We want a robotic lawn mower for people with small town gardens, up to about 300 m², who are tired of mowing but won't pay big-garden prices. It should sell for around £450, so parts and assembly have to stay under £150. Plan on 40,000 a year. We have our own moulding shop and assembly lines, and the usual outside suppliers: castings, machining, pressings, extrusions, tube and wire, rubber, powder metal, motors and electronics.

It needs to mow for an hour on a charge, averaging no more than 25 W, and stay on our 18 V battery voltage. Cut at least 140 mm wide, with the height set by hand from 20 to 50 mm, no tools. It has to climb a 35 % slope. Keep it within 620 × 420 × 250 mm and 8.5 kg, because people will pick it up by its body to carry it. It lives outside all season and owners will hose it down. They must be able to get at the battery and electronics for repair.

The boundary wire and charging station already exist. The station gives 28 V at 1.3 A through a tongue 55 mm wide and 13 mm thick, top face 163 mm above the ground, with two contacts on top, 16 mm either side of centre. The mower must still dock when it arrives 30 mm off line. It will run into walls and trees, so allow 200 N at the nose, and 200 N for someone slapping the stop button. The blades must stop within 2 s of a press or of being lifted, and the whole thing has to pass EN 50636-2-107.

---

## What an hour on a sloping lawn asks for

- **Slope.** 35 % is 19.3°. At 7.3 kg the weight is 71.6 N, so climbing takes 71.6 × 0.33 = 24 N. Grass drag at an assumed 0.15 adds 10 N.
- **Energy.** 18 V × 2.1 Ah = 37.8 Wh, or 1.5 h at 25 W. Five 18650 cells are enough.
- **Area.** At 0.37 m/s and 160 mm cut, one hour sweeps 0.37 × 0.16 × 3600 = 213 m². Charging takes at least 2.1 / 1.3 = 1.6 h, so three cycles fit in a day.
- **Knocks.** 200 N at the nose, 200 N on the stop button, and the whole weight hung from the body.

## Three wheels, a sealed box and a loose skin

Two driven wheels sit near the blunt nose and one caster under the tail, with the cutter between. Motors, battery and boards live in a sealed two-part box. The outer body floats on that box, so it can feel bumps and lifting. The charging port is in the tail, away from the face that hits walls.

| Choice | Taken | Alternative | Why it loses |
|---|---|---|---|
| Support | one caster | two casters | a second stem, wheel and bearing pair to pay for; three points already stand on uneven ground |
| Drive wheels | 204 mm | 140 mm | the axle drops to 70 mm and the 61 mm motor plate's edge to 39.5 mm, into 50 mm grass |
| Cutter | three loose blades | rigid bar | a bar passes a stone's blow to the shaft; loose blades swing back |
| Cutter drive | direct | belt | belt and pulleys would have to follow 30 mm of height travel |
| Bump and lift sensing | magnets read through the box wall | switches in the skin | each switch needs a wire out of the box |
| Battery | tail | between the drive motors | 0.3 kg × 224 / 7.3 moves the centre of gravity 9 mm forward and costs 3° of tipping angle |
| Box joint | screws and foam cord | welded | battery and boards could not be replaced |

We estimate the centre of gravity 69 mm behind the axle and 122 mm up. Facing downhill, the mower then tips at atan(69/122) = 29°.

## Driving and steering

The climb needs 34 N × 0.102 m / 2 = 1.7 N m per wheel. Each brushless planetary gearmotor gives 2 N m rated and 4.5 peak at 35 rpm. Its own bearings carry the wheel, which saves an axle and two housings. A sintered steel hub runs from shaft shoulder to washer, so the M8 nut clamps no plastic. Four pegs drive the wheel.

The caster turns on a bent 8 mm steel stem in two 608 bearings, with 26 mm trail.

## Cutting, and changing the height

The blade pivots run at 50.5 mm radius and the tips reach 80 mm, so the cut is 160 mm wide. The motor gives 0.08 N m rated and 0.13 peak at 2,500 rpm.

The motor sits in a keyed cup that slides in a guide. A rubber bellows closes the gap to the box. A single-flight screw with 40 mm lead lifts the cup 30 mm in 270° of knob. Allowing 30 N, that is 30 × 0.040 / 2π = 0.19 N m before friction. This lead can run back, so a sprung ball drops into a dimple at every 5 mm of height.

## Feeling a bump, a lift and a slap

Four posts stand in blind wells in the box's roof. Rubber bells snap over their heads and carry the body, with ±3 mm of float and 6 mm of lift. The front posts have springs and magnets. The rear ones rise freely, so the tail of the body lifts before the caster does.

Two slack webbing straps, 12 mm wide, also tie the body's inner deck to the box's roof, one on each side. They catch the box if the bells let go. They sit 9 mm from the centre of gravity along the mower, so the box then hangs nearly level.

The stop button tilts 3.5° and moves its magnet 73 × tan 3.5° = 4.5 mm. Its legs then stand on the box's roof, so a slap mostly bypasses the pivots. Stop, lift, tilt or a lost wire signal clears a hardware latch that brakes wheels and blades; only the GO key sets it again. A rising tail brakes the blades at once but clears the latch up to 0.45 s later, so a hop in a collision doesn't end the mowing.

## Docking

The mouth is about 120 mm wide where it meets the tail's curve, and narrows to 66 mm. Ribs hold the tongue's top between 162.5 and 164.5 mm. Two sprung strips dip to 159.5 mm, so they are always pressed up by 3 to 5 mm.

## Materials and processes at 40,000 a year

The cost aim favours moulding: bosses, clips and hinge lugs come free with each shot.

| Pieces | Material | Process and what it asks |
|---|---|---|
| Body, bumper, skirt, cover, surround, hatch, stop button, knob, wheel trims | ASA | injection moulded; coloured through, drafted, few side cores |
| Box halves, battery holder | PC-ABS | injection moulded; 3.5 mm box walls |
| Motor plates, cup, blade disc and its hub, height nut, post caps | PA6-GF30 | injection moulded; stiff at screws |
| Posts, cup guide, height screw | acetal | injection moulded; sliding faces |
| Drive wheels; guard and wheel caps; caster wheel and cap | PP-GF30; PP; PA6 | injection moulded |
| Wheel hubs | sintered steel, zinc flake | pressed; every feature along one axis |
| Caster stem | S235, zinc plated | bent bar, grooves cut for circlips |
| Blades | 420 stainless | stamped, hardened, ground |
| Contact strips | phosphor bronze, nickel | stamped and folded |
| Bells, bellows; motor gaskets | EPDM | moulded; die cut |
| Springs | 304 stainless | coiled |
| Boards | FR4 | populated boards |

Motors, battery pack, bearings, shaft seals, keypad, display, connectors, vent, carrying straps and fasteners are bought.

## Wiring, assembly and repair

Each motor has one lead to a keyed plug on the main board. The blade lead has a slack loop for the height travel. Motor and battery leads are long enough for the lid to lie open beside the tub.

Caster, blade motor, drives and battery go into the tub; posts, boards and contacts go into the lid. The cord is laid, the looms are plugged and ten screws close the box. Then come knob, wheels, body, carrying straps and cover, with guard, disc and blades last. For repair, the cover unclips, one screw frees each strap, the body pulls off its posts, the knob comes off with one screw, and the same ten screws open the box.

## Check against the brief

- **Size:** met; 555 × 372 × 221 mm over studs and wheel humps, against 620 × 420 × 250.
- **Mass:** met; 7.3 kg against 8.5.
- **Cut:** met; 160 mm wide against 140, blades at 20 to 50 mm, set by a knob.
- **18 V, one hour:** met at 25 W, with 1.5 h of nominal capacity.
- **25 W average:** to be tested.
- **300 m²:** to be tested; three charges sweep 640 m², overlaps included.
- **35 % slope:** torque met, grip to be tested. Nose uphill, the drive wheels keep 71.6 × (0.944 × 244 − 0.33 × 122) / 313 = 43 N, so they need a grip of at least 24 / 43 = 0.56, and up to 34 / 43 = 0.79 with the grass drag. Hard plastic lugs may not find that on wet grass; the wheels would then need a rubber tread or deeper lugs.
- **Docking:** tongue and contacts fit. Docking 30 mm off line is to be tested: the mouth allows about (120 − 55) / 2 = 32 mm, a little less at its rounded corners, and its steep flanks must then centre the mower. If they can't, the funnel has to be deeper.
- **Station supply, 28 V and 1.3 A:** not shown. The charging circuit is only a switch, so the station must hold 1.3 A while the pack pulls it down to 21 V or less. We have to ask the buyer whether it does; if not, the main board needs a step-down charger.
- **200 N at the nose:** to be tested. At an estimated 40 N/mm, the bells take only 120 N in their 3 mm; the rest arrives harder. Posts, post caps and bumper bosses must still be worked out for the full 200 N.
- **200 N on the stop button:** not met yet. The caster can see 200 × 275 / 261 + 19 = 230 N. Bending in its stem is 230 × 41 / 50 = 189 MPa against 235 yield, and twist adds 230 × 26 / 100 = 60 MPa to that. Together they make √(189² + 3 × 60²) = 216 MPa, and the insides of the bends see more. This margin is too thin: the stem needs a stronger steel or a thicker bar, which isn't in the model yet.
- **Carried by the body:** to be tested. Held askew, the weight may hang on just two bells, 36 N each; we estimate that each holds 60 N. A jerk can use up that 60 / 36 = 1.7, so two slack straps tie the body to the box. Taking a jerk as three times the weight, one strap alone may have to hold 3 × 71.6 = 215 N; each is bought to hold 500 N. At full lift and float a strap needs about 29 mm between its screws' heads and has almost 33, so both stay free. Straps, screws and bosses still have to be pulled together.
- **Blades stopped in 2 s:** to be tested; braking is estimated at 1.5 s. The latch recognises a raised tail up to 0.45 s late, because it must ignore the tail's hop in a collision. Blades that waited for it would take 1.5 + 0.45 = 1.95 s, which leaves almost nothing. They therefore brake at the tail's first rise, while only the latch waits out the hop; that keeps the stop at the estimated 1.5 s, but interrupts the cut after a hard bump.
- **Rain and hose, EN 50636-2-107:** to be tested.
- **Access for repair:** met; the box opens with two strap screws, the knob's screw and ten more.
- **£150:** not costed. One caster, direct blade drive, no separate wheel axles, and moulded and sintered pieces serve it. Parts and assembly must be priced before release.
- **40,000 a year:** not shown. The processes suit it, but moulding and assembly times have to be worked out against our capacity.

I won't release the mower for production until the carrying straps and the blade brake have passed their tests and every other open point above is settled.

design.py (build123d, millimetres) builds the pieces and their assembly, and ends with product, the parts list, where each made piece names the folder of its shop programs. Its other words: bodies: what moves as one, the first standing still; joins: how the copies of a body hold; joints: a tree, each at 0 in the pose drawn; stops: copies that meet at the end of a range; couples: gears, screws, belts and cables; followers: pushed along until they touch; rolls: how it runs on the floor; springs: their two ends; cables: drawn only; order: each copy with the way it comes from, and how far; show: about six seconds of the product at work; along: threaded on before the wire is fixed; slings: cloth or cord fast to two bodies; bends: pressed aside as the other moves; yearly: how many are made in a year; spec: the ratings, loads, sizes and flows of such a product; drives: what moves each axis; tools: tool points with their payload. Part 1 of 3:

FILE: design.py
"""Three-wheeled robotic lawn mower. Origin on the ground under the drive axle; +y toward the tail, +x to the mower's left."""
import math
from functools import cache

from build123d import *


# ---------------------------------------------------------------- axes
AXLE_Z, WHEEL_X = 102, 137                      # drive axle; the wheels' inner faces
SWIVEL_Y, TRAIL, CASTER_R = 287, 26, 38.5       # caster
CUTTER_Y, CUT_HIGH, CUT_LOW = 103, 50, 20       # blade disc and height knob share one axis
KNOB_TURN = 270
HATCH_PIVOT, HATCH_OPEN = (160, 193.5), 97      # y, z
STOP_PIVOT, STOP_SWING = (197, 196), 3.5
LIFT, FLOAT = 6, 3                              # the body's travel on its posts

# ---------------------------------------------------------------- outer skin
SHELL, WALL, COVER_WALL, TRIM_WALL, SEAM = 3.5, 3, 2.7, 2.4, 0.6    # SHELL: the wall of body and chassis
STATIONS = 48
# Half outlines from above, nose to tail.
DECK_EDGE = ((0, -174), (70, -167), (108, -154), (140, -136), (161, -116), (172, -88), (177, -50), (180, 15), (177, 96), (165, 170), (147, 229), (126, 275), (97, 317), (62, 343), (0, 351))
COVER_EDGE = ((0, -159), (62, -153), (98, -141), (129, -123), (148, -99), (157, -62), (161, 0), (156, 90), (143, 168), (125, 212), (104, 244), (78, 271), (45, 289), (0, 295))
SURROUND_FOOT = ((0, -122), (27, -118), (60, -94), (76, -45), (78, 20), (78, 90), (76, 160), (72, 200), (60, 233), (30, 251), (0, 255))
SURROUND_TOP = ((0, -102), (20, -98), (45, -77), (56, -35), (59, 30), (60, 100), (59, 165), (57, 200), (50, 229), (26, 244), (0, 248))
HATCH_EDGE = ((0, -95), (19, -91), (40, -71), (51, -30), (54, 35), (54.5, 95), (53.2, 150), (53, 178), (51, 200), (44, 223), (23, 237), (0, 241))
GIRTH = 738
# Along the deck's edge from the nose: height of the belt line, its offset, the flare above it, offsets half way down and at the hem.
BELT = ((0, 142, 6, 3.5, 10, 7), (70, 140, 6, 3.5, 9.5, 6), (100, 137, 6.5, 3.5, 8.5, 4.5), (114, 130, 7, 3.5, 8, 4.5), (128, 114, 8, 3.5, 8, 4.8),
        (142, 99, 9, 3.5, 8, 4.8), (156, 96, 9, 3.5, 7.5, 4.4), (180, 99, 8.5, 3, 7, 4), (225, 104, 7.5, 2.5, 6, 3), (290, 109, 6, 1.5, 3, -5),
        (355, 116, 6, 0.8, 2.5, -7), (445, 122, 6.5, 0.8, 2.5, -8), (485, 124, 7, 0.8, 3.5, -7), (535, 132, 6.5, 0.8, 3.5, -6), (595, 138, 6.5, 1, 3.5, -6),
        (640, 141, 8, 1.6, 4, -6), (680, 143, 14, 3.4, 6, -6), (710, 144, 18, 4.6, 6, -6), (738, 144, 19, 5, 6, -6))
BELT_WALL, TUCK_Z = ((135, SHELL), (165, 3.8), (195, 4), (230, SHELL)), 86    # under TUCK_Z the inside follows the tucked front corners
HEM_Z, FLARE_HIGH, EDGE_R = 40, 9, 2.4
DECK_Z, DECK_RISE = 164.5, 0.036                # the deck's edge over the axle, and its rise toward the tail
SHELF_Z, SHELF_RISE, SHELF_STEP = 173, 0.04, 3.5    # the inner deck under the cover
# Side outlines (y, z) and end outlines (x, z).
WHEEL_ARCH = ((-112, 30), (-106, 52), (-103, 72), (-95, 87), (86, 106), (98, 94), (112, 46), (115, 30))
SKIRT_SEAM = ((92, -20), (156, 115), (176, 128), (233, 137), (284, 143), (380, 153))
SKIRT_WING = ((87, 20), (87, 106), (156.5, 113.4), (170, 20))    # the tucked side behind each wheel is moulded on the skirt and butts under the body
SKIRT_RECESS = ((100, -20), (164, 114), (180, 122), (233, 127), (284, 132), (380, 138))
SKIRT_HEM = ((100, 45), (126, 45), (186, 55), (236, 58.5), (380, 61.5))
FRONT_HEM = ((-200, 58), (-147, 52), (-112, 47), (-90, 47))
BUMPER_SEAM = ((141.3, 0), (140.2, 93), (110, 135), (60, 139), (0, 140.5))
BUMPER_NOTCH = ((122, 45), (106, 65), (0, 64))
PORT_SEAM = ((97, 146), (82.5, 149), (62, 173.4), (0, 173.4))
WELL_Y, WELL_X, WELL_RIM = (-111, 101), 130, 4.5
DECK_OPENING = ((0, -100), (55.5, -100), (55.5, 240), (48.5, 240), (46.5, 291.5), (25, 297), (10, 299), (0, 299))
# Bumper studs: columns, their pitch, the rows' pitch, the top row's height.
STUD_COLUMNS, STUD_PITCH, STUD_ROW, STUD_TOP = 8, 10.7, 10, 133
# Rear skirt: each rib's x and y at the top, its face, the side's forward lean down the height (z, lean, tuck).
RIBS, RIB_FACE, RIB_SLANT = ((164, 185), (149, 224), (133, 264), (113, 298)), (5, 9), 2
RIB_LEAN = ((40, 54, 6), (58, 37, 3), (80, 23, 1), (110, 8, 0.2), (142, -6, 0))
TAIL_WALL = ((0, 200), (60, 200), (100, 215), (105, 245), (104, 272), (100, 300), (88, 328), (65, 349), (35, 362), (0, 366))
TAIL_TUCK = ((54, 3.6), (61, 4.4), (68, 7.4), (75, 8.5), (108, 4), (141, 0))
PORT_Z, PORT = 157, ((376, 152, 28), (354, 130, 26), (342, 84, 21), (331, 66, 19))    # y, width, height
PORT_RIBS, PORT_RIB = ((0, 1), (21, -1), (-21, -1)), (1.6, 2)    # x, and roof or floor; width, height at the throat
LABEL, LABEL_Z = (116, 104, 42), 98             # the warning panel: widths at top and bottom, height; its lower edge
TAIL_DIMPLES = ((0, 94), (24, 94), (48, 94), (72, 93), (12, 86), (36, 86), (60, 86), (81, 86), (62, 99), (83, 99), (74, 106), (63, 111), (85, 111), (77, 118), (64, 124), (88, 124), (80, 130))
# Top cover.
COVER_Z, COVER_RISE, COVER_LIP = 178.3, 0.042, 4.6
ARCH_TOP, ARCH_R, ARCH_FALL, ARCH_BLEND, ARCH_SPREAD = 221, 120, 0.17, 17, (0.3, 1.5)
FOOT_HEIGHT = ((-124, 195), (-106, 198), (-85, 201), (-50, 205), (0, 207.5), (60, 208.5), (130, 207), (215, 201.5), (256, 198))
TRAY_Z, TRAY_OPENING = 191, (116, -101, 192)    # the floor under the surround: width, front and rear of its opening
STOP_NOTCH = ((47.8, 243), (45, 302))
CLIPS = ((40, -136, 180), (-40, -136, 180), (108, 165, -90), (-108, 165, 90))    # x, y, the way the barb faces
CLIP_WIDE, CLIP_BARB, CLIP_RAMP, CLIP_PAD = 12, 0.7, 0.45, 3.8
SPRUE_PAD = (60, 262, 185)
# Surround, hatch and stop button.
CROWN, CROWN_R = ((-130, 210.5), (-60, 215), (40, 217.6), (125, 216), (188, 211.3), (275, 201.5)), 500
HATCH_END, HATCH_GAP, HATCH_LIP, HATCH_RIM, FINGER_R = 183, 0.8, 6.5, 3.2, 20
SCOOP_BACK, SCOOP_FLOOR, HATCH_TAB = 6, 2.2, (44, 60)    # the finger notch's floor: its set-back and thickness; x, y of two tabs under the hatch
HATCH_FLANK = ((40, 209), (130, 203.3), (190, 199))    # the lip deepens toward the hinge
HATCH_CHEEK = ((-30, 20), (-24, 8), (-6, -5), (3, -8), (14, -22), (18.5, -22), (20, 20))    # from the pivot
HATCH_STOP = (-28, -17.5, -10.2, -5.6)          # its front, rear, underside and top, from the pivot
GROOVE_PITCH, GROOVE = 9, (0.7, 0.3)
PANEL = ((52.7, 184.6), (49.5, 222), (46.5, 260))
STOP_BAR = ((46.8, 251, 259, 44.2, 289, 298), (42, 261, 266, 38.5, 285, 292))    # foot and top: front corner x, y, front y; rear corner x, y, rear y
STOP_BAR_Z, STOP_SCREWS, STOP_SPRING_Y, STOP_MAGNET_Y = 186.3, ((24, 270), (-24, 270)), 230, 270
STOP_APRON = (278, 5.5)                         # where it starts, and its depth
STOP_LEG_D = 10.4
MAGNET_POST_D, BODY_MAGNET = 13.6, (209, 164)   # y, z of the magnet by which tail lift and collisions are felt
SURROUND_SCREWS = ((0, -111), (66, -20), (-66, -20), (67, 145), (-67, 145), (60, 219), (-60, 219))
BUMPER_SCREWS, TAB_THICK = ((0, -162, 133), (95, -146, 133), (-95, -146, 133), (112, -125, 82), (-112, -125, 82)), 2.8
SKIRT_SCREWS = ((120, 193, 127), (-120, 193, 127), (62, 323, 159), (-62, 323, 159))
POSTS = ((78, -92, 150), (-78, -92, 150), (76, 190, 161), (-76, 190, 161))    # x, y and the roof that each stands on
SOCKET_Z, SOCKET_D, SOCKET_RIM = 8, 28, 21      # the socket's groove over that roof, and the rim of its well in the deck
# Thread-forming screws: diameter, pilot hole, clearance hole, boss.
SMALL, LARGE = (2.9, 2.3, 3.3, 6.4), (4.2, 3.4, 4.6, 8.6)
# Pivot pins: diameter, length, x of the floor of the blind hole. Each lies loose between that floor and a keeper on the cover
HATCH_PIN, STOP_PIN, PIN_FIT, PIN_PLAY = (4, 20, 38.4), (3, 8, 48.2), 0.1, 0.2
DRAFT = 1

# ---------------------------------------------------------------- wheels
WHEEL_R, TREAD_R, WHEEL_WIDE, LUGS, LUG_PHASE = AXLE_Z, 96.5, 29, 16, 11
SPOKES, SPOKE_WIDE, SPOKE_TIP, DISH_R, DISH_DEEP, SPOKE_PHASE = 6, 23, 31, 82.5, 17, 31
TRIM_R, TRIM_BAND, TRIM_THICK, FACE_Z = 87.3, 4, 2.4, 26
TRIM_LEG_R, TRIM_LEG = (36.5, 85.6), (3, 1.3, 9)    # snap legs: width, thickness, length to the barb
HUB_PEG_R, HUB_LONG, NUT_WELL_R, WHEEL_WASHER = 15, 12, 19.5, (8.4, 24, 2)
HUB_D, HUB_BOSS, HUB_PEG, WASHER_SEAT = 42, 16.1, (5, 3), HUB_LONG + 0.2
WHEEL_CAP_Z = FACE_Z - DISH_DEEP + 10
CASTER_HUB, CASTER_OPEN, CASTER_HALF, CASTER_GROOVES = 27, -17, 24, 18
STEM_D, STEM_BEND, STEM_REACH, STEM_KNEE_Z, STEM_TOP_Z, STEM_CHAMFER = 8, 12, 41, 80, 127, 0.5
CLIP_GROOVE, CLIP_THICK = (7.6, 0.9), 0.8       # DIN 471 size 8

# ---------------------------------------------------------------- chassis, all
CHASSIS, CHASSIS_R = ((75, -136), (112, -95), (112, 125), (62, 308)), 25    # half outline at the joint
SPLIT_Z, RIM_WIDE, CORD_D, CORD_SQUEEZE = 140, 7.5, 5, 1.5
FLOOR_LINE = ((-150, 66), (194, 66), (212, 95), (320, 95))
ROOF_LINE = ((-150, 150), (20, 150), (45, 161), (320, 161))
FLOOR_Z, FRONT_ROOF, REAR_ROOF = FLOOR_LINE[0][1], ROOF_LINE[0][1], ROOF_LINE[-1][1]
CHASSIS_SCREWS = [(s * x, y) for x, y in ((42, -149), (125, -62), (125, 62), (118, 153), (88, 263)) for s in (1, -1)]
LUG_THICK, VENT_AT, VENT_D, TOWER_RIB_Z = 4, (84, 45), 12, 110
COLLAR_X, COLLAR_D, PLATE_SCREW, PLATE_CORNER, GASKET = 122, 46, 25, 5.5, (2.5, 2)    # gasket: free and squeezed
MOTOR_X, PLATE_SEAT_D, PLATE_SEAT, GASKET_OVER = COLLAR_X + GASKET[1], 7.2, GASKET[1] / 2, 1.5    # plate and chassis meet half way through the gasket
GEARBOX_D, GEARBOX_PCD, GEARMOTOR_LONG, PILOT_D, PILOT_PLAY = 42, 35, 98, 22, 0.2
WHEEL_SHAFT, WHEEL_JOURNAL = (10, 8), 12        # diameter and size across its two flats; diameter in the seal
BEARING_608, BEARING_Z = (8, 22, 7), (FLOOR_LINE[-1][1], 116)
BEARING_SPACER = (8.2, 11, BEARING_Z[1] - BEARING_Z[0] - BEARING_608[2])
BATTERY, BATTERY_Y, BATTERY_Z, HOLDER_SCREW = (100, 72, 24), 224, 100, 60    # in the tail, where it keeps the caster down on a slope
WELL_R, WELL_Z, GUIDE_SCREWS = 56, 112, [(s * 44, CUTTER_Y + u * 44) for s in (1, -1) for u in (1, -1)]
POST_DEEP, POST_D, POST_FOOT, BALL_Z, POST_SCREW, CAP_THICK = 28, 10.4, (18.6, 5), 19, 16, 2.6
NECK_R, NECK_Z, COLLAR_Z, WELL_SEAL = 3.6, 10, 8, (23.8, 1.15)    # the cap's collar; the seat of its 20 x 1.5 O-ring
LEDGE_Z, LEDGE_PLAY = BALL_Z - 1, 0.3           # the underside of the post's head, and the room for the socket to snap in behind it
MAGNET, MAGNET_LIP = (10, 3), 0.8
STOP_LEG_Z = REAR_ROOF + (STOP_SCREWS[0][1] + STOP_LEG_D / 2 - STOP_PIVOT[0]) * math.tan(math.radians(STOP_SWING))    # pressed, the stop button stands on the roof
STOP_MAGNET_Z = STOP_LEG_Z + 0.3
STRIP_X, STRIP_Y, STRIP_PEG_Y, STRIP_WIDE, STRIP_THICK, STRIP_SEAL = 16, 297, 288, 12, 0.6, (7.6, 0.75)
STRIP_LEGS, STRIP_BENDS, STRIP_R, STRIP_TAIL = (21, 3, 25, 8, 10), (90, 90, 55, -100), 1.5, 7
STRIP_HOLES, STRIP_SLEEVE = (3.4, 2.6, 6.2), (3.2, 5, SHELL)    # screw, peg, and the way for the screw's head
STRAP, STRAP_Y, STRAP_FOOT, STRAP_HEAD = (12, 1.5), 60, (46, REAR_ROOF), (65, 178)    # carrying strap: width, thickness; x, z of its seats on the roof and on the body
# The console under the hatch.
KEYPAD_Z, CONSOLE, KEYPAD_THICK = 204, ((38.5, -87), (46, 66)), 0.6
DIAL_Z, DIAL_R, DIAL_RIM_Z, SHOULDER = 190, 41, 200, (51, 178)
WINDOW, WINDOW_Y, TAIL_SLOT_Y, SOUND_HOLE = (48, 22), -2, -70, (-17.5, -30.5)
KNOB_R, GRIP_R, KNOB_TOP_Z, SPINDLE_D, DETENT_R, DETENT_DEEP, DETENT_BALL = 31, 13.5, 205, 11, 25, 0.6, 5
DETENT_BOSS, KNOB_CATCH = 8.8, (10.8, 9.5)      # the cap's catches: their face from the axis, their depth
PLUNGER, PLUNGER_COLLAR, KNOB_SKIRT_Z = (6, 7), (6.5, 0.7), DIAL_Z + 1.3
DRAINS, DRAIN_WIDE = (20, 160), 4               # slots in the dial's rim, by their angle
# The cutting unit, drawn at its highest, all
CUP_R, CUP_Z, CUP_TOP, CUP_KEY, CUP_EAR = 37.5, 74, 166, 6, 41.5
LEAD = (CUT_HIGH - CUT_LOW) * 360 / KNOB_TURN
DRUM_R, THREAD_R, THREAD_THICK, CLAW_Z, CLAW_ARC, DRUM_TOP = 19.5, 23.5, 3.5, 174, 22, 184
THREAD_ARC = (-KNOB_TURN - CLAW_ARC - 3, CLAW_ARC + 3)
DRUM_LOW = CLAW_Z + LEAD * THREAD_ARC[0] / 360 - THREAD_THICK
GUIDE_Z, BELLOWS_FOLDS, FORK_X, LEAD_D = (88, 113.5, 120), 5, 52, 4.5
BELLOWS_R, WELL_BORE, CUFF_SQUEEZE = (42, 49), 2 * WELL_R - 8, 0.6
BLADE_MOTOR, BLADE_PCD, BLADE_SHAFT = (48, 50), 38, (8, 7)
GUARD_R, GUARD_SCREW_R = 87, 30
DISC_R, DISC_Z, HUB_Z, HUB_SCREW_R, BLADE_R = 66, CUT_HIGH + 1.2, 56.5, 14, 50.5
INSERT, INSERT_FLANGE = (5.6, 6), (7.9, 1.1)    # its hole and length under the flange
BLADE, BLADE_TAIL, BLADE_HOLE, BLADE_BEVEL = (35, 18, 0.6), 6, 5.7, 18
# Boards: size, place, screw holes
BOARD_THICK = 1.6
MAIN_BOARD, MAIN_AT, MAIN_HOLES = (96, 128), (0, 224, 155), [(x, y) for x in (42, -42) for y in (58, 0, -58)]
FRONT_BOARD, FRONT_AT, FRONT_HOLES = (172, 28), (0, POSTS[0][1], 117), ((55, 0), (-55, 0))
DISPLAY_BOARD, DISPLAY_AT, DISPLAY_HOLES = (60, 100), (0, -10, 191.4), [(x, y) for x in (24, -24) for y in (44, -44)]
MAIN_SOCKETS = {"left": (-25, -40, 8), "right": (25, -40, 8), "blade": (0, -56, 9), "battery": (28, 14, 3), "front": (-28, 14, 6), "display": (-28, 44, 7), "charger": (28, 44, 2)}
FRONT_SOCKET, DISPLAY_SOCKET, LCD = (-35, 5, 6), (0, 40, 7), (54, 28, 7)
SOCKETS = {**dict.fromkeys((9, 8, 7, 6, 2), (2.5, 5.8, 7)), 3: (3.96, 8.5, 10)}    # JST XH and VH: pitch, width, height
TAIL_SOCKET_Y = -43                             # the keypad's socket, under the display board
PLUG_PROUD, LEAD_FORK = 3, (74, 94)             # x, z of each wheel motor's lead in its fork
# Coil springs: wire, outer diameter, active coils, free and fitted length, all
POST_SPRING, STOP_SPRING = (1, 16.6, 4, 31, POST_DEEP - POST_FOOT[1]), (0.8, 10, 3.5, 18, 11.5)
# Only the front posts have springs and magnets. The rear ones rise freely, so the tail of the body lifts before the caster does.
FRONT_POSTS = POSTS[:2]


# ================================================================ shaping helpers
UP, DOWN = (Align.CENTER, Align.CENTER, Align.MIN), (Align.CENTER, Align.CENTER, Align.MAX)
CUT, KEEP = Mode.SUBTRACT, Mode.INTERSECT


def tan(degrees):
    return math.tan(math.radians(degrees))


def polar(r, degrees):
    return r * math.cos(math.radians(degrees)), r * math.sin(math.radians(degrees))


def read(rows, s):
    """The values of a table at s, on a smooth curve that never overshoots its rows."""
    s = min(max(s, rows[0][0]), rows[-1][0])
    k = max(i for i in range(len(rows) - 1) if rows[i][0] <= s)
    h = rows[k + 1][0] - rows[k][0]
    t, values = (s - rows[k][0]) / h, []
    for c in range(1, len(rows[0])):
        p, q, r = ((rows[i + 1][c] - rows[i][c]) / (rows[i + 1][0] - rows[i][0]) for i in (max(k - 1, 0), k, min(k + 1, len(rows) - 2)))
        m, n = (2 * u * q / (u + q) if u * q > 0 else 0 for u in (p, r))
        values.append((1 + 2 * t) * (1 - t) ** 2 * rows[k][c] + t * (1 - t) ** 2 * h * m + t * t * (3 - 2 * t) * rows[k + 1][c] + t * t * (t - 1) * h * n)
    return values if len(values) > 1 else values[0]


@cache
def half_curve(outline):
    return Edge.make_spline([Vector(*p) for p in outline], tangents=[Vector(1, 0), Vector(-1, 0)], scale=False)


@cache
def station(outline, t):
    return half_curve(outline).position_at(t), half_curve(outline).tangent_at(t)


def spot(outline, t, out=0.0, z=0.0):
    """The point at the fraction t of a half outline, moved outward; z is a height or a function of x and y."""
    p, way = station(outline, t)
    x, y = p.X + out * way.Y, p.Y - out * way.X
    return Vector(x, y, z(x, y) if callable(z) else z)


def ring(point, count=STATIONS):
    """A closed, symmetric curve through point(t), nose to tail and back."""
    left = [point(k / count) for k in range(count + 1)]
    right = [Vector(-p.X, p.Y, p.Z) for p in left[::-1]]
    return Wire([Edge.make_spline(h, [Vector(h[1].X - h[0].X, 0), Vector(h[-1].X - h[-2].X, 0)], parameters=list(range(count + 1)), scale=False) for h in (left, right)])


def level(outline, out, z, count=STATIONS):
    return ring(lambda t: spot(outline, t, out, z), count)


def skin(*bands, closed=False):
    """A solid lofted through rings. Each band runs on from the last ring of the one before, with a crease between them."""
    faces, last = [], []
    for band in bands:
        rings = last + (band if isinstance(band, list) else [band])
        if len(rings) > 1:
            faces += Shell.make_loft(rings, ruled=len(rings) == 2).faces()
        last = rings[-1:]
    faces += Shell.make_loft([last[0], bands[0]], ruled=True).faces() if closed else [Face(bands[0]), Face(last[0])]
    return Solid(Shell(faces))


def mirrored(half):
    return [*half, *((-a, b) for a, b in half[::-1] if a)]


def profile(points, radius=0.0, grow=0.0, plane=Plane.XY):
    """A polygon whose corners are rounded; grow moves its sides outward."""
    p = [Vector(*q) for q in points]
    turn = math.copysign(1, sum(a.cross(b).Z for a, b in zip(p, p[1:] + p[:1])))
    corners = []
    for a, b, c in zip(p[-1:] + p[:-1], p, p[1:] + p[:1]):
        u, v = (b - a).normalized(), (c - b).normalized()
        bend, b = math.atan2(u.cross(v).Z, u.dot(v)), b + (u + v).cross(Vector(0, 0, turn)) * (grow / (1 + u.dot(v)))
        r = min(radius, 0.45 * min((p[len(corners)] - a).length, (c - p[len(corners)]).length) / max(math.tan(abs(bend) / 2), 1e-6)) + grow * math.copysign(1, bend * turn)
        reach = r * math.tan(abs(bend) / 2)
        corners.append((b - u * reach, u, b + v * reach) if radius and reach > 0.05 else (b, None, b))
    edges = []
    for (start, way, end), (following, _, _) in zip(corners, corners[1:] + corners[:1]):
        edges += [Edge.make_tangent_arc(start, way, end)] * bool(way) if way else []
        edges.append(Edge.make_line(end, following))
    return Face(Wire(edges)).moved(plane.location)


def across(points, radius=0.0, grow=0.0, x=(-220, 220)):
    """A side outline (y, z) drawn across the mower."""
    return Solid.extrude(profile(points, radius, grow, Plane.YZ.offset(x[0])), (x[1] - x[0], 0, 0))


def lengthwise(points, y0, y1, radius=0.0, grow=0.0):
    """An end outline (x, z) drawn along the mower."""
    return Solid.extrude(profile(points, radius, grow, Plane.XZ.offset(-y0)), (0, y1 - y0, 0))


def upright(points, z0, z1, radius=0.0, grow=0.0, draft=0.0):
    """A plan outline drawn from z0 to z1, narrowing by its draft."""
    ends = [profile(points, radius, grow - shrink, Plane.XY.offset(z)) for z, shrink in ((z0, 0), (z1, abs(z1 - z0) * tan(draft)))]
    return Solid.make_loft([f.outer_wire() for f in ends], True) if draft else Solid.extrude(ends[0], (0, 0, z1 - z0))


def oblong(x0, x1, y0, y1):
    return (x0, y0), (x1, y0), (x1, y1), (x0, y1)


def block(x0, x1, y0, y1, z0, z1):
    return Solid.make_box(abs(x1 - x0), abs(y1 - y0), abs(z1 - z0), Plane((min(x0, x1), min(y0, y1), min(z0, z1))))


def peg(at, d, long, way=(0, 0, 1), draft=0.0):
    """A round boss or hole that is d across at its start and narrows by its draft."""
    plane = Plane(at, z_dir=Vector(way) * math.copysign(1, long))
    return Solid.make_cone(d / 2, d / 2 - abs(long) * tan(draft), abs(long), plane) if draft else Solid.make_cylinder(d / 2, abs(long), plane)


def web(a, b, z0, z1, thick=1.8):
    """A drafted rib from a to b in plan, with its root at z0 and its crest at z1."""
    a, b = Vector(*a), Vector(*b)
    side = (b - a).normalized().cross(Vector(0, 0, thick / 2))
    return upright([tuple(p)[:2] for p in (a - side, b - side, b + side, a + side)], z0, z1, draft=0.6)


def dome(at, normal, d, high):
    """A low dome that stands out of a face, d across."""
    r = (d * d / 4 + high * high) / (2 * high)
    ball = Solid.make_sphere(r, Plane((0, 0, high - r), x_dir=(0, 0, -1), z_dir=(1, 0, 0)))
    return (ball & block(-d, d, -d, d, -0.5, d)).moved(Plane(at, z_dir=normal).location)


def turned(points, radius=0.0):
    """A section (r, z) revolved about Z."""
    return Solid.revolve(profile(points, radius, plane=Plane.XZ), 360, Axis.Z)


def both(shape):
    return [shape, shape.mirror(Plane.YZ)]


def hit(solid, start, way):
    """Where a line first meets a solid, and the normal there."""
    return min(solid.find_intersection_points(Axis(start, way)), key=lambda found: (found[0] - Vector(start)).length)


# ================================================================ the skin
def deck_z(x, y):
    return DECK_Z + DECK_RISE * y


def shelf_z(x, y):
    return SHELF_Z + SHELF_RISE * y


def flank(t, place, inset=0.0):
    """A point of the body's side: place 0 to 1 runs down the flare to the belt line, 2 is half way down and 3 the hem."""
    z, out, flare, waist, hem = read(BELT, t * GIRTH)
    if place <= 1:
        return spot(DECK_EDGE, t, out - flare * (1 - (0.35 * place + 0.65 * place * place * (3 - 2 * place))) - inset, z + FLARE_HIGH * (1 - place))
    return spot(DECK_EDGE, t, (waist if place == 2 else hem) - inset, (z + HEM_Z) / 2 if place == 2 else HEM_Z)


def upper_bands(inset):
    """The deck and the side down to the belt line, inset into the wall."""
    sunk = lambda by: lambda x, y: deck_z(x, y) - by - inset
    r = EDGE_R - inset
    shoulder = [level(DECK_EDGE, -EDGE_R, sunk(-0.3)), level(DECK_EDGE, -inset - 0.3 * r, sunk(0.25 * r)), level(DECK_EDGE, -inset, sunk(r))] if r > 1 else [level(DECK_EDGE, -inset, sunk(0))]
    return [level(COVER_EDGE, -5 - inset / 3, lambda x, y: shelf_z(x, y) - inset), level(COVER_EDGE, -inset / 3, lambda x, y: shelf_z(x, y) - SHELF_STEP - inset),
            shoulder[0], *([shoulder[1:]] if r > 1 else []), ring(lambda t: flank(t, 0, inset)), [ring(lambda t: flank(t, k / 3, inset)) for k in (1, 2, 3)]]


@cache
def hull(inset=0.0):
    """The grey outside as one solid, from which body, bumper and skirt are cut."""
    lower = [ring(lambda t: flank(t, 2, inset)), ring(lambda t: flank(t, 3, inset) - Vector(0, 0, inset / 3))]
    return skin(*upper_bands(inset), lower)


def body_room():
    """The body's inside. It has draft down to the wheel arches; below them, at the front corners, it follows the outside."""
    def face(t, place):
        z, out, flare, _, hem = read(BELT, t * GIRTH)
        widest = out - read(BELT_WALL, t * GIRTH)
        return spot(DECK_EDGE, t, *((min(out - flare - SHELL, widest - 0.3), z + FLARE_HIGH), (widest, z), (widest + (z - TUCK_Z) * tan(0.7), TUCK_Z), (hem - WALL, HEM_Z - 1))[place])
    return skin(*upper_bands(SHELL)[:-2], *(ring(lambda t: face(t, place)) for place in range(4)))


def behind(line, grow=0.0):
    """All that lies under and behind a side line."""
    return across([*line, (420, line[-1][1]), (420, line[0][1])], 30, grow)


def below(line):
    return across([(line[0][0], 20), *line, (line[-1][0], 20)])


def skirt_zone(grow):
    return behind(SKIRT_SEAM, grow).fuse(across(SKIRT_WING, grow=grow / 6), lengthwise(mirrored([(PORT_SEAM[0][0], 100), *PORT_SEAM[:-1]]), 326, 400, 18, grow))


def bumper_zone(grow):
    return lengthwise(mirrored(BUMPER_SEAM), -220, -120, 22, grow)


def foot_z(x, y):
    return read(FOOT_HEIGHT, y)


def cover_top(t, r):
    """The cover's face, from the surround (r = 0) to its edge (r = 1): a dome blended into a hump over each wheel."""
    a, b = spot(SURROUND_FOOT, t, 0.6, foot_z), spot(COVER_EDGE, t, -2, lambda x, y: COVER_Z + COVER_RISE * y)
    p = a + (b - a) * r
    z = a.Z + (b.Z - a.Z) * (0.55 * r + 0.45 * r * r)
    inboard = max(COVER_EDGE)[0] - 2 - p.X
    radius = ARCH_R + ARCH_SPREAD[p.Y > 0] * max(inboard - 5, 0)
    y = min(abs(p.Y), 0.75 * radius)
    over = ARCH_TOP - ARCH_FALL * inboard - radius + math.sqrt(radius ** 2 - y * y) - 1.13 * (abs(p.Y) - y) - z
    fade = min(r / 0.4, 1)
    return Vector(p.X, p.Y, z + (max(over, 0) + max(ARCH_BLEND - abs(over), 0) ** 2 / (4 * ARCH_BLEND)) * fade * (2 - fade))


def cover_point(t, r, deep=0.0, out=None):
    """A point at a depth under the cover's face; out places it by the cover's edge."""
    p = cover_top(t, r)
    along = cover_top(min(t + 0.01, 1), r) - cover_top(max(t - 0.01, 0), r)
    normal = along.cross(cover_top(t, min(r + 0.05, 1)) - cover_top(t, max(r - 0.05, 0))).normalized()
    z = p.Z - deep / abs(normal.Z)
    return Vector(p.X, p.Y, z) if out is None else spot(COVER_EDGE, t, out, z)


def cover_bands(inset=0.0):
    """The cover's outside, from the tray's floor to the foot of its lip."""
    steps = 5
    return [level(SURROUND_FOOT, inset, TRAY_Z - inset), ring(lambda t: cover_point(t, inset / 60, inset)), [ring(lambda t: cover_point(t, k / steps, inset)) for k in range(1, steps + 1)],
            [ring(lambda t: cover_point(t, 1, 0.5 + inset, -0.9 - inset)), ring(lambda t: cover_point(t, 1, 1.5 + inset, -0.15 - inset))], ring(lambda t: cover_point(t, 1, COVER_LIP, -inset))]


def crown_z(x, y):
    return crown_line().position_at((y - CROWN[0][0]) / (CROWN[-1][0] - CROWN[0][0])).Z - x * x / (2 * CROWN_R)


@cache
def crown_line():
    return Edge.make_spline([Vector(0, y, z) for y, z in CROWN])


@cache
def crown(deep=0.0, half=90):
    """All that lies that deep under the arched top of hatch and surround."""
    sections = []
    for k in range(10):
        y = CROWN[0][0] + (CROWN[-1][0] - CROWN[0][0]) * k / 9
        top = [Vector(x, y, crown_z(x, y) - deep) for x in (-half, 0, half)]
        base = [Vector(x, y, 150 - deep) for x in (half, -half)]
        sections.append(Wire([Edge.make_three_point_arc(*top), *(Edge.make_line(a, b) for a, b in zip([top[2], *base], [*base, top[0]]))]))
    return Solid.make_loft(sections)


def slope(t, r, deep=0.0):
    """The surround's studded slope, from its foot (r = 0) to its top edge (r = 1)."""
    a, b = spot(SURROUND_FOOT, t, -0.3, lambda x, y: foot_z(x, y) + 0.4), spot(SURROUND_TOP, t, 0, crown_z)
    way = b - a
    return a + way * r - Vector(0, 0, deep * way.length / math.hypot(way.X, way.Y))


@cache
def console(inset=0.0):
    """The surround's outside, filled, and carried on down to the stop button's tongue."""
    foot = ring(lambda t: slope(t, inset / (spot(SURROUND_FOOT, t) - spot(SURROUND_TOP, t)).length, inset), 32)
    return skin(level(SURROUND_FOOT, 0.1 - inset * 0.9, 178 - inset, 32), foot, ring(lambda t: slope(t, 1.25, inset), 32), level(SURROUND_TOP, -7, 230, 32)) & crown(inset)


def hatch_plan(out, z0, z1, draft=0.0):
    return skin(level(HATCH_EDGE, out, z0, 32), level(HATCH_EDGE, out - (z1 - z0) * tan(draft), z1, 32))


def grooves(y0, y1):
    """The fine lengthwise lines of hatch and stop panel."""
    strips = [block(x - GROOVE[0] / 2, x + GROOVE[0] / 2, y0(x), y1(x), 195, 225) for x in (GROOVE_PITCH * (k - 4.5) for k in range(10))]
    return Compound(strips).cut(crown(GROOVE[1])).solids()


def clip_place(x, y, turn):
    """A clip's frame: on its pad in the inner deck, the barb toward +Y."""
    return Location((x, y, round(shelf_z(x, y) - 0.8, 1)), (0, 0, turn))


# ================================================================ body and covers
def wheel_well():
    rim = [spot(DECK_EDGE, k / 40, -WELL_RIM) for k in range(11, 22)]
    corners = [Vector(WELL_X, WELL_Y[0]), Vector(152, WELL_Y[0]), *rim, Vector(rim[-1].X - 6, WELL_Y[1]), Vector(WELL_X, WELL_Y[1])]
    edges = [Edge.make_line(corners[0], corners[1]), Edge.make_spline(corners[1:-2], tangents=[Vector(1, 0.1), Vector(-0.08, 1)], scale=False), Edge.make_tangent_arc(corners[-3], Vector(-0.08, 1), corners[-2]),
             Edge.make_line(corners[-2], corners[-1]), Edge.make_line(corners[-1], corners[0])]
    return Solid.extrude(Face(Wire(edges)).moved(Location((0, 0, 150))), (0, 0, 40))


def make_body():
    with BuildPart() as body:
        add(hull())
        for opening in (across(WHEEL_ARCH, 18), skirt_zone(SEAM / 2), bumper_zone(SEAM / 2), below(FRONT_HEM), body_room()):
            add(opening, mode=CUT)
        add([*both(wheel_well()), upright(mirrored(DECK_OPENING[1:]), 160, 195, 8)], mode=CUT)
        # Bosses for bumper and skirt, wells for the post sockets, flat pads for the cover's clips
        seats = BUMPER_SCREWS + SKIRT_SCREWS
        add((Compound([peg(at, LARGE[3], 100, draft=-0.6) for at in seats]) & hull(WALL / 2)).solids())
        x, y, z = BUMPER_SCREWS[3]    # the two low bosses take the knock of a collision, each through a gusset
        add(both(web((x, y - 45), (x, y), 175, z + 8, 3) & across(((y - 45, 134), (y - 28, 134), (y - 2, z + 7), (y + 1, z + 7), (y + 1, 176), (y - 45, 176))) & hull(WALL / 2)))
        add([block(-9, 9, -5, 5, 0, 3).moved(clip_place(*c)) for c in CLIPS], mode=CUT)
        add([peg((x, y, z + SOCKET_RIM - 1.5), SOCKET_D + 11, to - SOCKET_RIM + 1.5, draft=DRAFT) for x, y, z in POSTS for to in (SOCKET_Z, SOCKET_RIM)])
        add([peg((x, y, z + SOCKET_Z + WALL), SOCKET_D + 5, 15, draft=-DRAFT) for x, y, z in POSTS], mode=CUT)
        add([block(-11, 11, -7, 7, -CLIP_PAD, 0).moved(clip_place(*c)) for c in CLIPS] + [peg(SPRUE_PAD, 7, -3)])
        # A boss through the inner deck for each carrying strap
        add([peg((s * STRAP_HEAD[0], STRAP_Y, STRAP_HEAD[1] - 4), LARGE[3] + 0.3, to, draft=0.6) for s in (1, -1) for to in (4, -8)])
        holes = [peg((x, y, z + SOCKET_Z), SOCKET_D, WALL) for x, y, z in POSTS] + [block(-CLIP_WIDE / 2 - 0.3, CLIP_WIDE / 2 + 0.3, -3.6, 0.1, -8, 5).moved(clip_place(*c)) for c in CLIPS]
        for x, y, z in seats:
            deep = deck_z(x, y) - 1.5 - z
            holes += [peg((x, y, z), LARGE[1], deep if deep < 30 else 15, draft=0.6)] + [peg((x, y, z + 17.5), 4.4, 80, draft=-0.6)] * (deep >= 30)
        holes += [peg((s * STRAP_HEAD[0], STRAP_Y, STRAP_HEAD[1]), LARGE[1], -13, draft=0.6) for s in (1, -1)]
        add(holes, mode=CUT)
    return body.part


def tab(x, y, z, y_root, wide=8):
    """A level tab under a screw boss, drafted along Y from its root in the wall; wide is its reach outward."""
    way, sections = math.copysign(1, y - y_root), []
    for at in (y + 6 * way, y_root):
        grow = (y - at) * way * tan(0.6) - 0.05
        sections.append(profile(oblong(x - 8 - grow, x + wide + grow, z - TAB_THICK - grow, z + grow), plane=Plane.XZ.offset(-at)).outer_wire())
    return Solid.make_loft(sections, True)


def make_front_bumper():
    with BuildPart() as bumper:
        add(hull() & bumper_zone(-SEAM / 2))
        add(hull(SHELL), mode=CUT)
        add([below(FRONT_HEM), lengthwise(mirrored([(BUMPER_NOTCH[0][0], 30), *BUMPER_NOTCH[:-1]]), -220, -120, 14)], mode=CUT)
        add((Compound([tab(x, y, z, y - 40) for x, y, z in BUMPER_SCREWS]) & hull(WALL / 2)).solids())
        add([peg((x, y, z - 5), LARGE[2], 6) for x, y, z in BUMPER_SCREWS], mode=CUT)
        studs = []
        for column in range(STUD_COLUMNS + 1):
            for row in range(4 + column % 2):
                at, normal = hit(bumper.part, (column * STUD_PITCH, -250, STUD_TOP - STUD_ROW * (row + (column + 1) % 2 / 2)), (0, 1, 0))
                d = 3.6 - 0.2 * column
                studs += [dome(Vector(s * at.X, at.Y, at.Z), Vector(s * normal.X, normal.Y, normal.Z), d, d / 4) for s in ((1, -1) if column else (1,))]
        add(studs)
    return bumper.part


def ribbed_side(inset):
    """The stepped flanks of the skirt: each step runs along the mould's draw and ends in a slanted rib."""
    sections = []
    for z, lean, tuck in RIB_LEAN:
        half = [(RIBS[0][0] + 3 - tuck * 1.4, 100 - inset * 2)]
        for (x, y), (x_next, _) in zip(RIBS, (*RIBS[1:], (92, 0))):
            half += [(x - tuck, y - lean), (x - tuck - RIB_FACE[0], y - lean + RIB_FACE[1]), (x_next - tuck + 1.5, y - lean + RIB_FACE[1] + RIB_SLANT)]
        sections.append(profile(mirrored(half), 0, -inset, Plane.XY.offset(z + (inset if z > 100 else -inset) / 3)).outer_wire())
    return Solid.make_loft(sections)


def tail_wall(inset):
    sink = lambda z: (inset if z > 135 else -inset if z < 55 else 0) / 3
    rings = [ring(lambda t: spot(TAIL_WALL, t, -inset - tuck * (0.35 + 0.65 * station(TAIL_WALL, t)[1].X ** 2), z + sink(z)), 24) for z, tuck in TAIL_TUCK]
    return skin(rings[0], rings[1:4], rings[4:])


def funnel(grow):
    """The charging port, which leads the station's tongue to the contact strips."""
    rows = PORT if grow else [*PORT, (PORT[-1][0] - 4, PORT[-1][1] - 0.2, PORT[-1][2] - 0.2)]
    return Solid.make_loft([profile(oblong(-w / 2, w / 2, PORT_Z - h / 2, PORT_Z + h / 2), 12, grow, Plane.XZ.offset(-y)).outer_wire() for y, w, h in rows], True)


@cache
def skirt_solid(inset=0.0):
    """The skirt's outside, filled."""
    rim = (hull(inset) & block(-200, 200, 72 - inset, 400, 20, 200)).cut(behind(SKIRT_RECESS, inset))
    return rim.fuse(ribbed_side(inset)).fuse(tail_wall(inset))


def make_rear_skirt():
    with BuildPart() as skirt:
        add(skirt_solid().cut(skirt_solid(WALL)))
        add(skirt_zone(-SEAM / 2), mode=KEEP)
        for opening in (below(SKIRT_HEM), across(WHEEL_ARCH, 18)):
            add(opening, mode=CUT)
        add((behind(SKIRT_SEAM, SEAM / 2).cut(behind(SKIRT_SEAM, -SEAM / 2)) & block(-200, 200, 100, 158, 30, 118)).cut(hull(0.2)), mode=CUT)
        add(funnel(TRIM_WALL) & hull(WALL / 2))
        # Tabs under the body's bosses
        (x, y, z), _, (x_tail, y_tail, z_tail), _ = SKIRT_SCREWS
        add(both(tab(x, y, z, y + 95, 50) & skirt_solid(WALL / 2)) + both(tab(x_tail, y_tail, z_tail, y_tail + 30) & hull(WALL / 2)))
        add([funnel(0), *(peg((x, y, z - 6), LARGE[2], 7) for x, y, z in SKIRT_SCREWS)], mode=CUT)
        # One rib in the port's roof and two in its floor lead the tongue to the strips' height.
        (y_mouth, _, mouth), (y_throat, _, throat), (wide, high) = PORT[1], PORT[-1], PORT_RIB
        for x, way in PORT_RIBS:
            side = [(y, PORT_Z + way * w) for y, w in ((y_throat, throat / 2 - high), (y_throat + 4, throat / 2 - high + 0.1), (y_mouth, mouth / 2 + 0.5), (PORT[2][0], PORT[2][2] / 2 + 0.8), (y_throat, throat / 2 + 0.8))]
            ends = [profile(oblong(x - half, x + half, 130, 180), plane=Plane.XZ.offset(-y)).outer_wire() for y, half in ((y_throat - 1, wide / 2 + 0.2), (y_mouth + 1, wide / 2 - 0.1))]
            add(across(side) & Solid.make_loft(ends, True))
        # The sunk warning panel in four fields, and the dimples round it.
        top, bottom, high = LABEL
        panel = lengthwise(mirrored(((bottom / 2, LABEL_Z), (top / 2 + 3, LABEL_Z + high + 20))), 330, 380, 15) & block(-70, 70, 320, 390, 90, LABEL_Z + high - 5)
        add(panel.cut(tail_wall(0.8), *(block(x - 0.6, x + 0.6, 320, 390, 90, 150) for x in (-top / 4 + 1, 0, top / 4 - 1))).solids(), mode=CUT)
        dimples, wall = [], tail_wall(0)
        for x, z in TAIL_DIMPLES:
            at, normal = hit(wall, (x + 0.01, 420, z), (0, -1, 0))
            dimples += [dome(Vector(s * at.X, at.Y, at.Z), -Vector(s * normal.X, normal.Y, normal.Z), 4.2 - x / 45, 0.6 - x / 300) for s in ((1, -1) if x else (1,))]
        add(dimples, mode=CUT)
    return skirt.part

def make_top_cover():
    steps = 5
    underside = [ring(lambda t: cover_point(t, 1, COVER_LIP, -2.4)), ring(lambda t: cover_point(t, 0.985, COVER_WALL)),
                 [ring(lambda t: cover_point(t, 0.06 + 0.925 * k / steps, COVER_WALL)) for k in range(steps - 1, -1, -1)], level(SURROUND_FOOT, COVER_WALL, TRAY_Z - COVER_WALL)]
    with BuildPart() as cover:
        add(skin(*cover_bands(), *underside))
        wide, front, rear = TRAY_OPENING
        add([upright(mirrored(((24, front), (wide / 2, front + 40), (wide / 2, rear))), 180, 195), upright(mirrored(STOP_NOTCH), 170, 210)], mode=CUT)
        # Clips that snap through the body's inner deck and let go under a firm pull
        for x, y, turn in CLIPS:
            place = clip_place(x, y, turn)
            high = hit(cover.part, (x, y, 150), (0, 0, 1))[0].Z - place.position.Z
            catch = -CLIP_PAD - 0.1
            leg = ((-1.9, catch - 5), (-0.9, catch - 5), (CLIP_BARB + 0.1, catch - 1.2), (CLIP_BARB + 0.1, catch - CLIP_RAMP), (0, catch), (0, 0), (1, 0), (1.2, high + 0.6), (-2.3, high + 2.2))
            add((across(leg, x=(-9, 9)) & lengthwise(mirrored(((CLIP_WIDE / 2 - 0.1, catch - 6), (CLIP_WIDE / 2 + 0.3, high + 4))), -9, 9)).moved(place))
        add([*(peg((x, y, TRAY_Z - 5), SMALL[2], 6) for x, y in SURROUND_SCREWS), peg((0, STOP_SPRING_Y, TRAY_Z - 5), SMALL[3] + 1.3, 6)], mode=CUT)
        # A keeper outside each pivot pin, and the post that holds a magnet over the main board's body sensor
        for (y, z), (d, long, floor) in ((HATCH_PIVOT, HATCH_PIN), (STOP_PIVOT, STOP_PIN)):
            x, top = floor + long + 2 * PIN_PLAY, z + d / 2 + 1
            add(both(lengthwise(((x - 0.05, TRAY_Z - 1), (x + 2.2, TRAY_Z - 1), (x + 2.1, top), (x + 1, top), (x + 0.03, top - 1)), y - 5, y + 5) & upright(oblong(50, 70, y - 4, y + 4), TRAY_Z - 1, top, draft=DRAFT)))
        y, z = BODY_MAGNET
        add(peg((0, y, z), MAGNET_POST_D, TRAY_Z - 1 - z, draft=-0.6))
        add([peg((0, y, z), MAGNET[0] + 0.2, MAGNET[1]), peg((0, y, z), MAGNET[0] - 1, TRAY_Z - COVER_WALL - z, draft=0.6)], mode=CUT)
    return cover.part


def surround_section(inset=0.0):
    """Rings of the surround's upper face, from the foot of its slope to the edge of the hatch's ledge."""
    top = lambda deep: lambda x, y: crown_z(x, y) - deep - inset
    ledge = lambda t: read(((0, 3), (40, 0.3)), spot(HATCH_EDGE, t).Y)
    brow = lambda t: slope(t, 1, inset) + (spot(HATCH_EDGE, t, HATCH_GAP, top(0)) - slope(t, 1, inset)).normalized() * 1.6
    return [ring(lambda t: slope(t, inset / 20, inset)), ring(lambda t: slope(t, 0.92, inset)), [ring(lambda t: (slope(t, 0.92, inset) + brow(t)) / 4 + slope(t, 1, inset) / 2), ring(brow)],
            level(HATCH_EDGE, HATCH_GAP + inset, top(0)), level(HATCH_EDGE, HATCH_GAP - 0.15 + inset, top(HATCH_LIP)),
            ring(lambda t: spot(HATCH_EDGE, t, HATCH_GAP - 0.15 - ledge(t) + inset, top(HATCH_LIP)))]


def panel_opening():
    return upright(mirrored(PANEL), 195, 230, grow=HATCH_GAP - 0.15, draft=-0.8)


def hatch_swung(shape):
    return shape.rotate(Axis((0, *HATCH_PIVOT), (1, 0, 0)), -HATCH_OPEN)


def hatch_cheek(x0, x1, grow=0.0):
    y, z = HATCH_PIVOT
    return across([(y + u, z + w) for u, w in HATCH_CHEEK], grow=grow, x=(x0, x1))


def make_hatch_surround():
    top = lambda deep: lambda x, y: crown_z(x, y) - deep
    upper = surround_section()
    lower = [upper[-1].moved(Location((0, 0, -TRIM_WALL))), level(HATCH_EDGE, HATCH_GAP + 2, top(HATCH_LIP + TRIM_WALL)), level(HATCH_EDGE, HATCH_GAP + 2.2, top(TRIM_WALL)),
             ring(lambda t: slope(t, 0.92, TRIM_WALL)), ring(lambda t: slope(t, 0.1, TRIM_WALL)), ring(lambda t: slope(t, 0, 0) - Vector(0, 0, 2))]
    with BuildPart() as surround:
        add(skin(*upper, *lower, closed=True))
        add([panel_opening(), block(-52.6, 52.6, 208, 221, TRAY_Z, 203.2)], mode=CUT)
        # Hinge lugs, the stop of the open hatch, and screw bosses
        y, z = HATCH_PIVOT
        front, rear, low, high = (a + b for a, b in zip(HATCH_STOP, (y, y, z, z)))
        lug = upright(oblong(54.3, 57.3, front - 3, y + 9), 214, low, draft=0.55) & crown(TRIM_WALL / 2)
        stop = lengthwise(((49.3, low), (55.5, low), (55.5, high), (49.4, high)), front, rear).cut(hatch_swung(hatch_cheek(40, 60)))
        rib = lengthwise(((53.4, low), (55.8, low), (55.8, 205.3), (53.62, 205.3)), front, rear)
        tie = web((56, SURROUND_SCREWS[3][1]), (SURROUND_SCREWS[3][0] - 2, SURROUND_SCREWS[3][1]), 214, TRAY_Z + 0.5, 1.8) & console(TRIM_WALL / 2)
        gusset = upright(oblong(55.5, 57.9, front - 60, front), 214, TRAY_Z - 3, draft=0.55) & across(((front - 58, 206), (front - 8, TRAY_Z - 2), (front + 1, TRAY_Z - 2), (front + 1, 215), (front - 58, 215))) & crown(TRIM_WALL / 2)
        add(both(lug) + both(gusset) + both(stop) + both(rib) + both(tie) + both(upright(oblong(53.1, 56.1, STOP_PIVOT[0] - 6, STOP_PIVOT[0] + 6), 206.2, STOP_PIVOT[1] - 3.5, draft=0.6)))
        roofs = [hit(surround.part, (x + 0.01, y, 230), (0, 0, -1))[0].Z for x, y in SURROUND_SCREWS]
        add((Compound([peg((x, y, TRAY_Z), SMALL[3], 30, draft=-0.6) for x, y in SURROUND_SCREWS]) & console(1.2)).solids())
        add([peg((x, y, TRAY_Z), SMALL[1], roof - TRAY_Z - 2.6, draft=0.6) for (x, y), roof in zip(SURROUND_SCREWS, roofs)], mode=CUT)
        add([peg((-60, *pivot), pin[0] + PIN_PLAY, 120, (1, 0, 0)) for pivot, pin in ((HATCH_PIVOT, HATCH_PIN), (STOP_PIVOT, STOP_PIN))], mode=CUT)
        # Studs, largest at the nose and fading out along the sides.
        studs = []
        for column in range(40):
            t, d = (column + 0.5) * 0.0146, max(4.4 - 0.1 * column, 1.5)
            for r in ((0.2, 0.48, 0.76), (0.34, 0.62))[column % 2] if column < 17 else ((0.28, 0.72), (0.5,))[column % 2]:
                at = slope(t, r)
                normal = (slope(t + 0.004, r) - slope(max(t - 0.004, 0), r)).cross(slope(t, 1) - slope(t, 0)).normalized()
                studs += [dome(Vector(s * at.X, at.Y, at.Z), Vector(s * normal.X, normal.Y, normal.Z), d, d / 5) for s in (1, -1)]
        add(studs)
    return surround.part


def hatch_solid(inset=0.0):
    """The hatch's outside, filled, or a room inset into its wall."""
    low = 198 - inset
    notch = peg((0, HATCH_EDGE[0][1] + 1, low - 1), 2 * (FINGER_R + inset), 35, draft=-1)
    return (hatch_plan(-inset, low, 225, 1) & crown(min(inset, WALL))).cut(notch, block(-70, 70, HATCH_END + 2 * inset, 280, 190, 230))


def under_lip(rise=0.0):
    """All that lies under the hatch's lower edge."""
    return crown(HATCH_LIP - rise).cut(across([*((y, z + rise) for y, z in HATCH_FLANK), (HATCH_FLANK[-1][0], 230), (HATCH_FLANK[0][0], 230)]))


def pin_hole(pivot, pin):
    return peg((pin[2], *pivot), pin[0] + PIN_FIT, pin[1], (1, 0, 0))


def make_hatch():
    y, z = HATCH_PIVOT
    with BuildPart() as hatch:
        add(hatch_solid())
        add(hatch_solid(HATCH_RIM), mode=CUT)
        add(peg((0, HATCH_EDGE[0][1] + 1, 200), 2 * FINGER_R + HATCH_RIM, 20) & hatch_plan(-SCOOP_BACK, 199, 221) & crown(HATCH_LIP - SCOOP_FLOOR))
        add(under_lip(), mode=CUT)
        add(both(web(HATCH_TAB, (HATCH_TAB[0], HATCH_TAB[1] + 6), crown_z(*HATCH_TAB) - WALL / 2, crown_z(*HATCH_TAB) - HATCH_LIP + 0.5)))
        add(grooves(lambda x: -66 + x * x / 130, lambda x: HATCH_END + 1), mode=CUT)
        # Two cheeks for each hinge pin; the outer one's tail meets the surround's stop
        outer = hatch_cheek(47, 53) & upright(oblong(49.1, 52.3, y - 40, y + 30), z + 21, z - 23, draft=0.55)
        inner = across(((y - 14, z + 22), (y - 4, z - 5), (y + 4, z - 5), (y + 14, z + 22)), x=(36, 42)) & upright(oblong(37.1, 40.4, y - 20, y + 20), z + 22, z - 6, draft=0.55)
        add(both(outer & crown(WALL / 2)) + both(inner & crown(WALL / 2)))
        add(both(pin_hole(HATCH_PIVOT, HATCH_PIN)), mode=CUT)
    return hatch.part


def make_stop_rocker():
    y, z = STOP_PIVOT
    tongue_z = STOP_BAR_Z - 0.3
    with BuildPart() as panel:
        add(console().cut(console(TRIM_WALL)))
        add(upright(mirrored(PANEL), 170, 230).cut(block(-60, 60, 170, 270, 160, 196).cut(block(-30, 30, 235, 270, tongue_z - TRIM_WALL, 197))), mode=KEEP)
        add(grooves(lambda x: HATCH_END, lambda x: 243 - x * x / 110), mode=CUT)
        # Tongue under the red bar with its two legs and magnet post, pivot cheeks, spring guide, and feet that stop it off the chassis
        add(upright(oblong(-30, 30, 240, 284), tongue_z - TRIM_WALL, tongue_z, 5).cut(console(TRIM_WALL / 2)))
        cheek = across(((y - 9, z + 11), (y - 3.5, z - 3.5), (y + 3.5, z - 3.5), (y + 9, z + 10)), x=(45, 52)) & upright(oblong(47.1, 51.1, y - 12, y + 12), z + 12, z - 5, draft=0.6)
        foot_z = TRAY_Z + (236 - y) * tan(STOP_SWING) + 0.3
        add(both(cheek) + both(web((24, 235), (32, 235), 204, foot_z, 2)))
        add([peg((0, STOP_SPRING_Y, 202.5), 11, 3), peg((0, STOP_SPRING_Y, TRAY_Z - COVER_WALL), SMALL[3], 15, draft=-0.6), peg((0, STOP_MAGNET_Y, STOP_MAGNET_Z), MAGNET_POST_D, tongue_z - 1 - STOP_MAGNET_Z, draft=-0.6),
             *(peg((*at, STOP_LEG_Z), STOP_LEG_D, tongue_z - 1 - STOP_LEG_Z, draft=-0.6) for at in STOP_SCREWS)])
        add([peg((0, STOP_SPRING_Y, TRAY_Z - COVER_WALL), SMALL[1], 15.5, draft=0.6), peg((0, STOP_MAGNET_Y, STOP_MAGNET_Z), MAGNET[0] + 0.2, MAGNET[1]),
             peg((0, STOP_MAGNET_Y, tongue_z), 10, STOP_MAGNET_Z + MAGNET[1] + 2 - tongue_z, draft=0.6), *both(pin_hole(STOP_PIVOT, STOP_PIN)),
             *(peg((*at, 180), SMALL[2], 8) for at in STOP_SCREWS), *(peg((*at, tongue_z - TRIM_WALL), SMALL[3], STOP_LEG_Z - tongue_z, draft=-0.6) for at in STOP_SCREWS),
             block(-60, 60, HATCH_END, PANEL[0][1] + 1, 203, 215) & crown(1.1)], mode=CUT)
    return panel.part


def bar_outline(row, grow, z_front, z_rear):
    x0, y0, front, x1, y1, rear = row
    at = lambda x, y: Vector(x, y, z_front + (z_rear - z_front) * (y - 255) / 40)
    a, b = (x0 + grow, y0 - grow), (x1 + grow, y1 + grow)
    return Wire([Edge.make_three_point_arc(at(-a[0], a[1]), at(0, front - grow), at(*a)), Edge.make_line(at(*a), at(*b)),
                 Edge.make_three_point_arc(at(*b), at(0, rear + grow), at(-b[0], b[1])), Edge.make_line(at(-b[0], b[1]), at(-a[0], a[1]))])


def stop_bar_solid(inset=0.0):
    foot, top = STOP_BAR
    low = STOP_BAR_Z - inset
    return Solid.make_loft([bar_outline(foot, 0.2 - inset, low, low), bar_outline(foot, -inset, 196.5 - inset / 2, 189.5 - inset / 2), bar_outline(top, -inset / 2, 201.3 - inset, 196 - inset)], True)


def stop_bar_apron():
    """The rear wall goes on down to the deck."""
    start, low = STOP_APRON[0], STOP_BAR_Z - STOP_APRON[1]
    outer, inner = (Solid.make_loft([bar_outline(STOP_BAR[0], grow, z, z) for grow, z in zip(grows, (STOP_BAR_Z, low))], True) for grows in ((0.2, 0), (-1.9, -1.8)))
    return outer.cut(inner) & across(((start, STOP_BAR_Z + 1), (start + 5, low - 1), (310, low - 1), (310, STOP_BAR_Z + 1)))


def make_stop_bar():
    with BuildPart() as bar:
        add(stop_bar_solid())
        fillet(bar.faces().sort_by(Axis.Z)[-1].edges(), 1)
        add(stop_bar_solid(2.2), mode=CUT)
        add(stop_bar_apron())
        add([peg((*at, STOP_BAR_Z - 0.3), SMALL[3], 11.5, draft=-0.6) for at in STOP_SCREWS])
        add([peg((*at, STOP_BAR_Z - 0.3), SMALL[1], 10, draft=0.6) for at in STOP_SCREWS], mode=CUT)
    return bar.part


# ================================================================ wheels and caster
def star(r, half, z):
    """The outline of a wheel's dish: a circle that six round-ended spokes reach into."""
    tip, end, edges = SPOKE_TIP + SPOKE_WIDE / 2, math.sqrt(r * r - half * half), []
    for k in range(SPOKES):
        at = lambda x, y, n=k: Vector(x, y, z).rotate(Axis.Z, n * 360 / SPOKES)
        edges += [Edge.make_line(at(end, -half), at(tip, -half)), Edge.make_three_point_arc(at(tip, -half), at(tip - half, 0), at(tip, half)), Edge.make_line(at(tip, half), at(end, half)),
                  Edge.make_three_point_arc(at(end, half), at(r, 0, k + 0.5), at(end, -half, k + 1))]
    return Wire(edges)


def dish(grow):
    """The pockets between the spokes, the mound round the hub and the well for the nut."""
    floor, lean = FACE_Z - DISH_DEEP - grow, tan(13)
    pockets = Solid.make_loft([star(DISH_R + grow + (z - FACE_Z) * lean, SPOKE_WIDE / 2 - grow - (z - FACE_Z) * lean, z) for z in (floor, FACE_Z + 4)], True)
    mound = Solid.make_cone(37 - grow, 30 - grow * 0.7, 11, Plane.XY.offset(floor - 1))
    well = [(0, 6 - grow), (NUT_WELL_R - 0.3 + grow, 6 - grow), (NUT_WELL_R + grow * 1.1, 16), (NUT_WELL_R + grow * 1.1, 22), (0, 22)]
    return pockets.cut(mound).fuse(turned(well))


def wheel_room():
    return turned(((0, -1), (TREAD_R - 2.8, -1), (TREAD_R - 3.4, FACE_Z - 0.5), (TRIM_R + 3.2, FACE_Z - 0.5), (TRIM_R + 2.8, FACE_Z - WALL), (0, FACE_Z - WALL))).cut(dish(WALL))


def trim_legs():
    """Each leg's frame, its barb toward +Y; half of them face each way."""
    return [Location((*polar(r, (k + n / 2) * 360 / SPOKES), 0), 180 * (k >= SPOKES / 2)) for n, r in enumerate(TRIM_LEG_R) for k in range(SPOKES)]
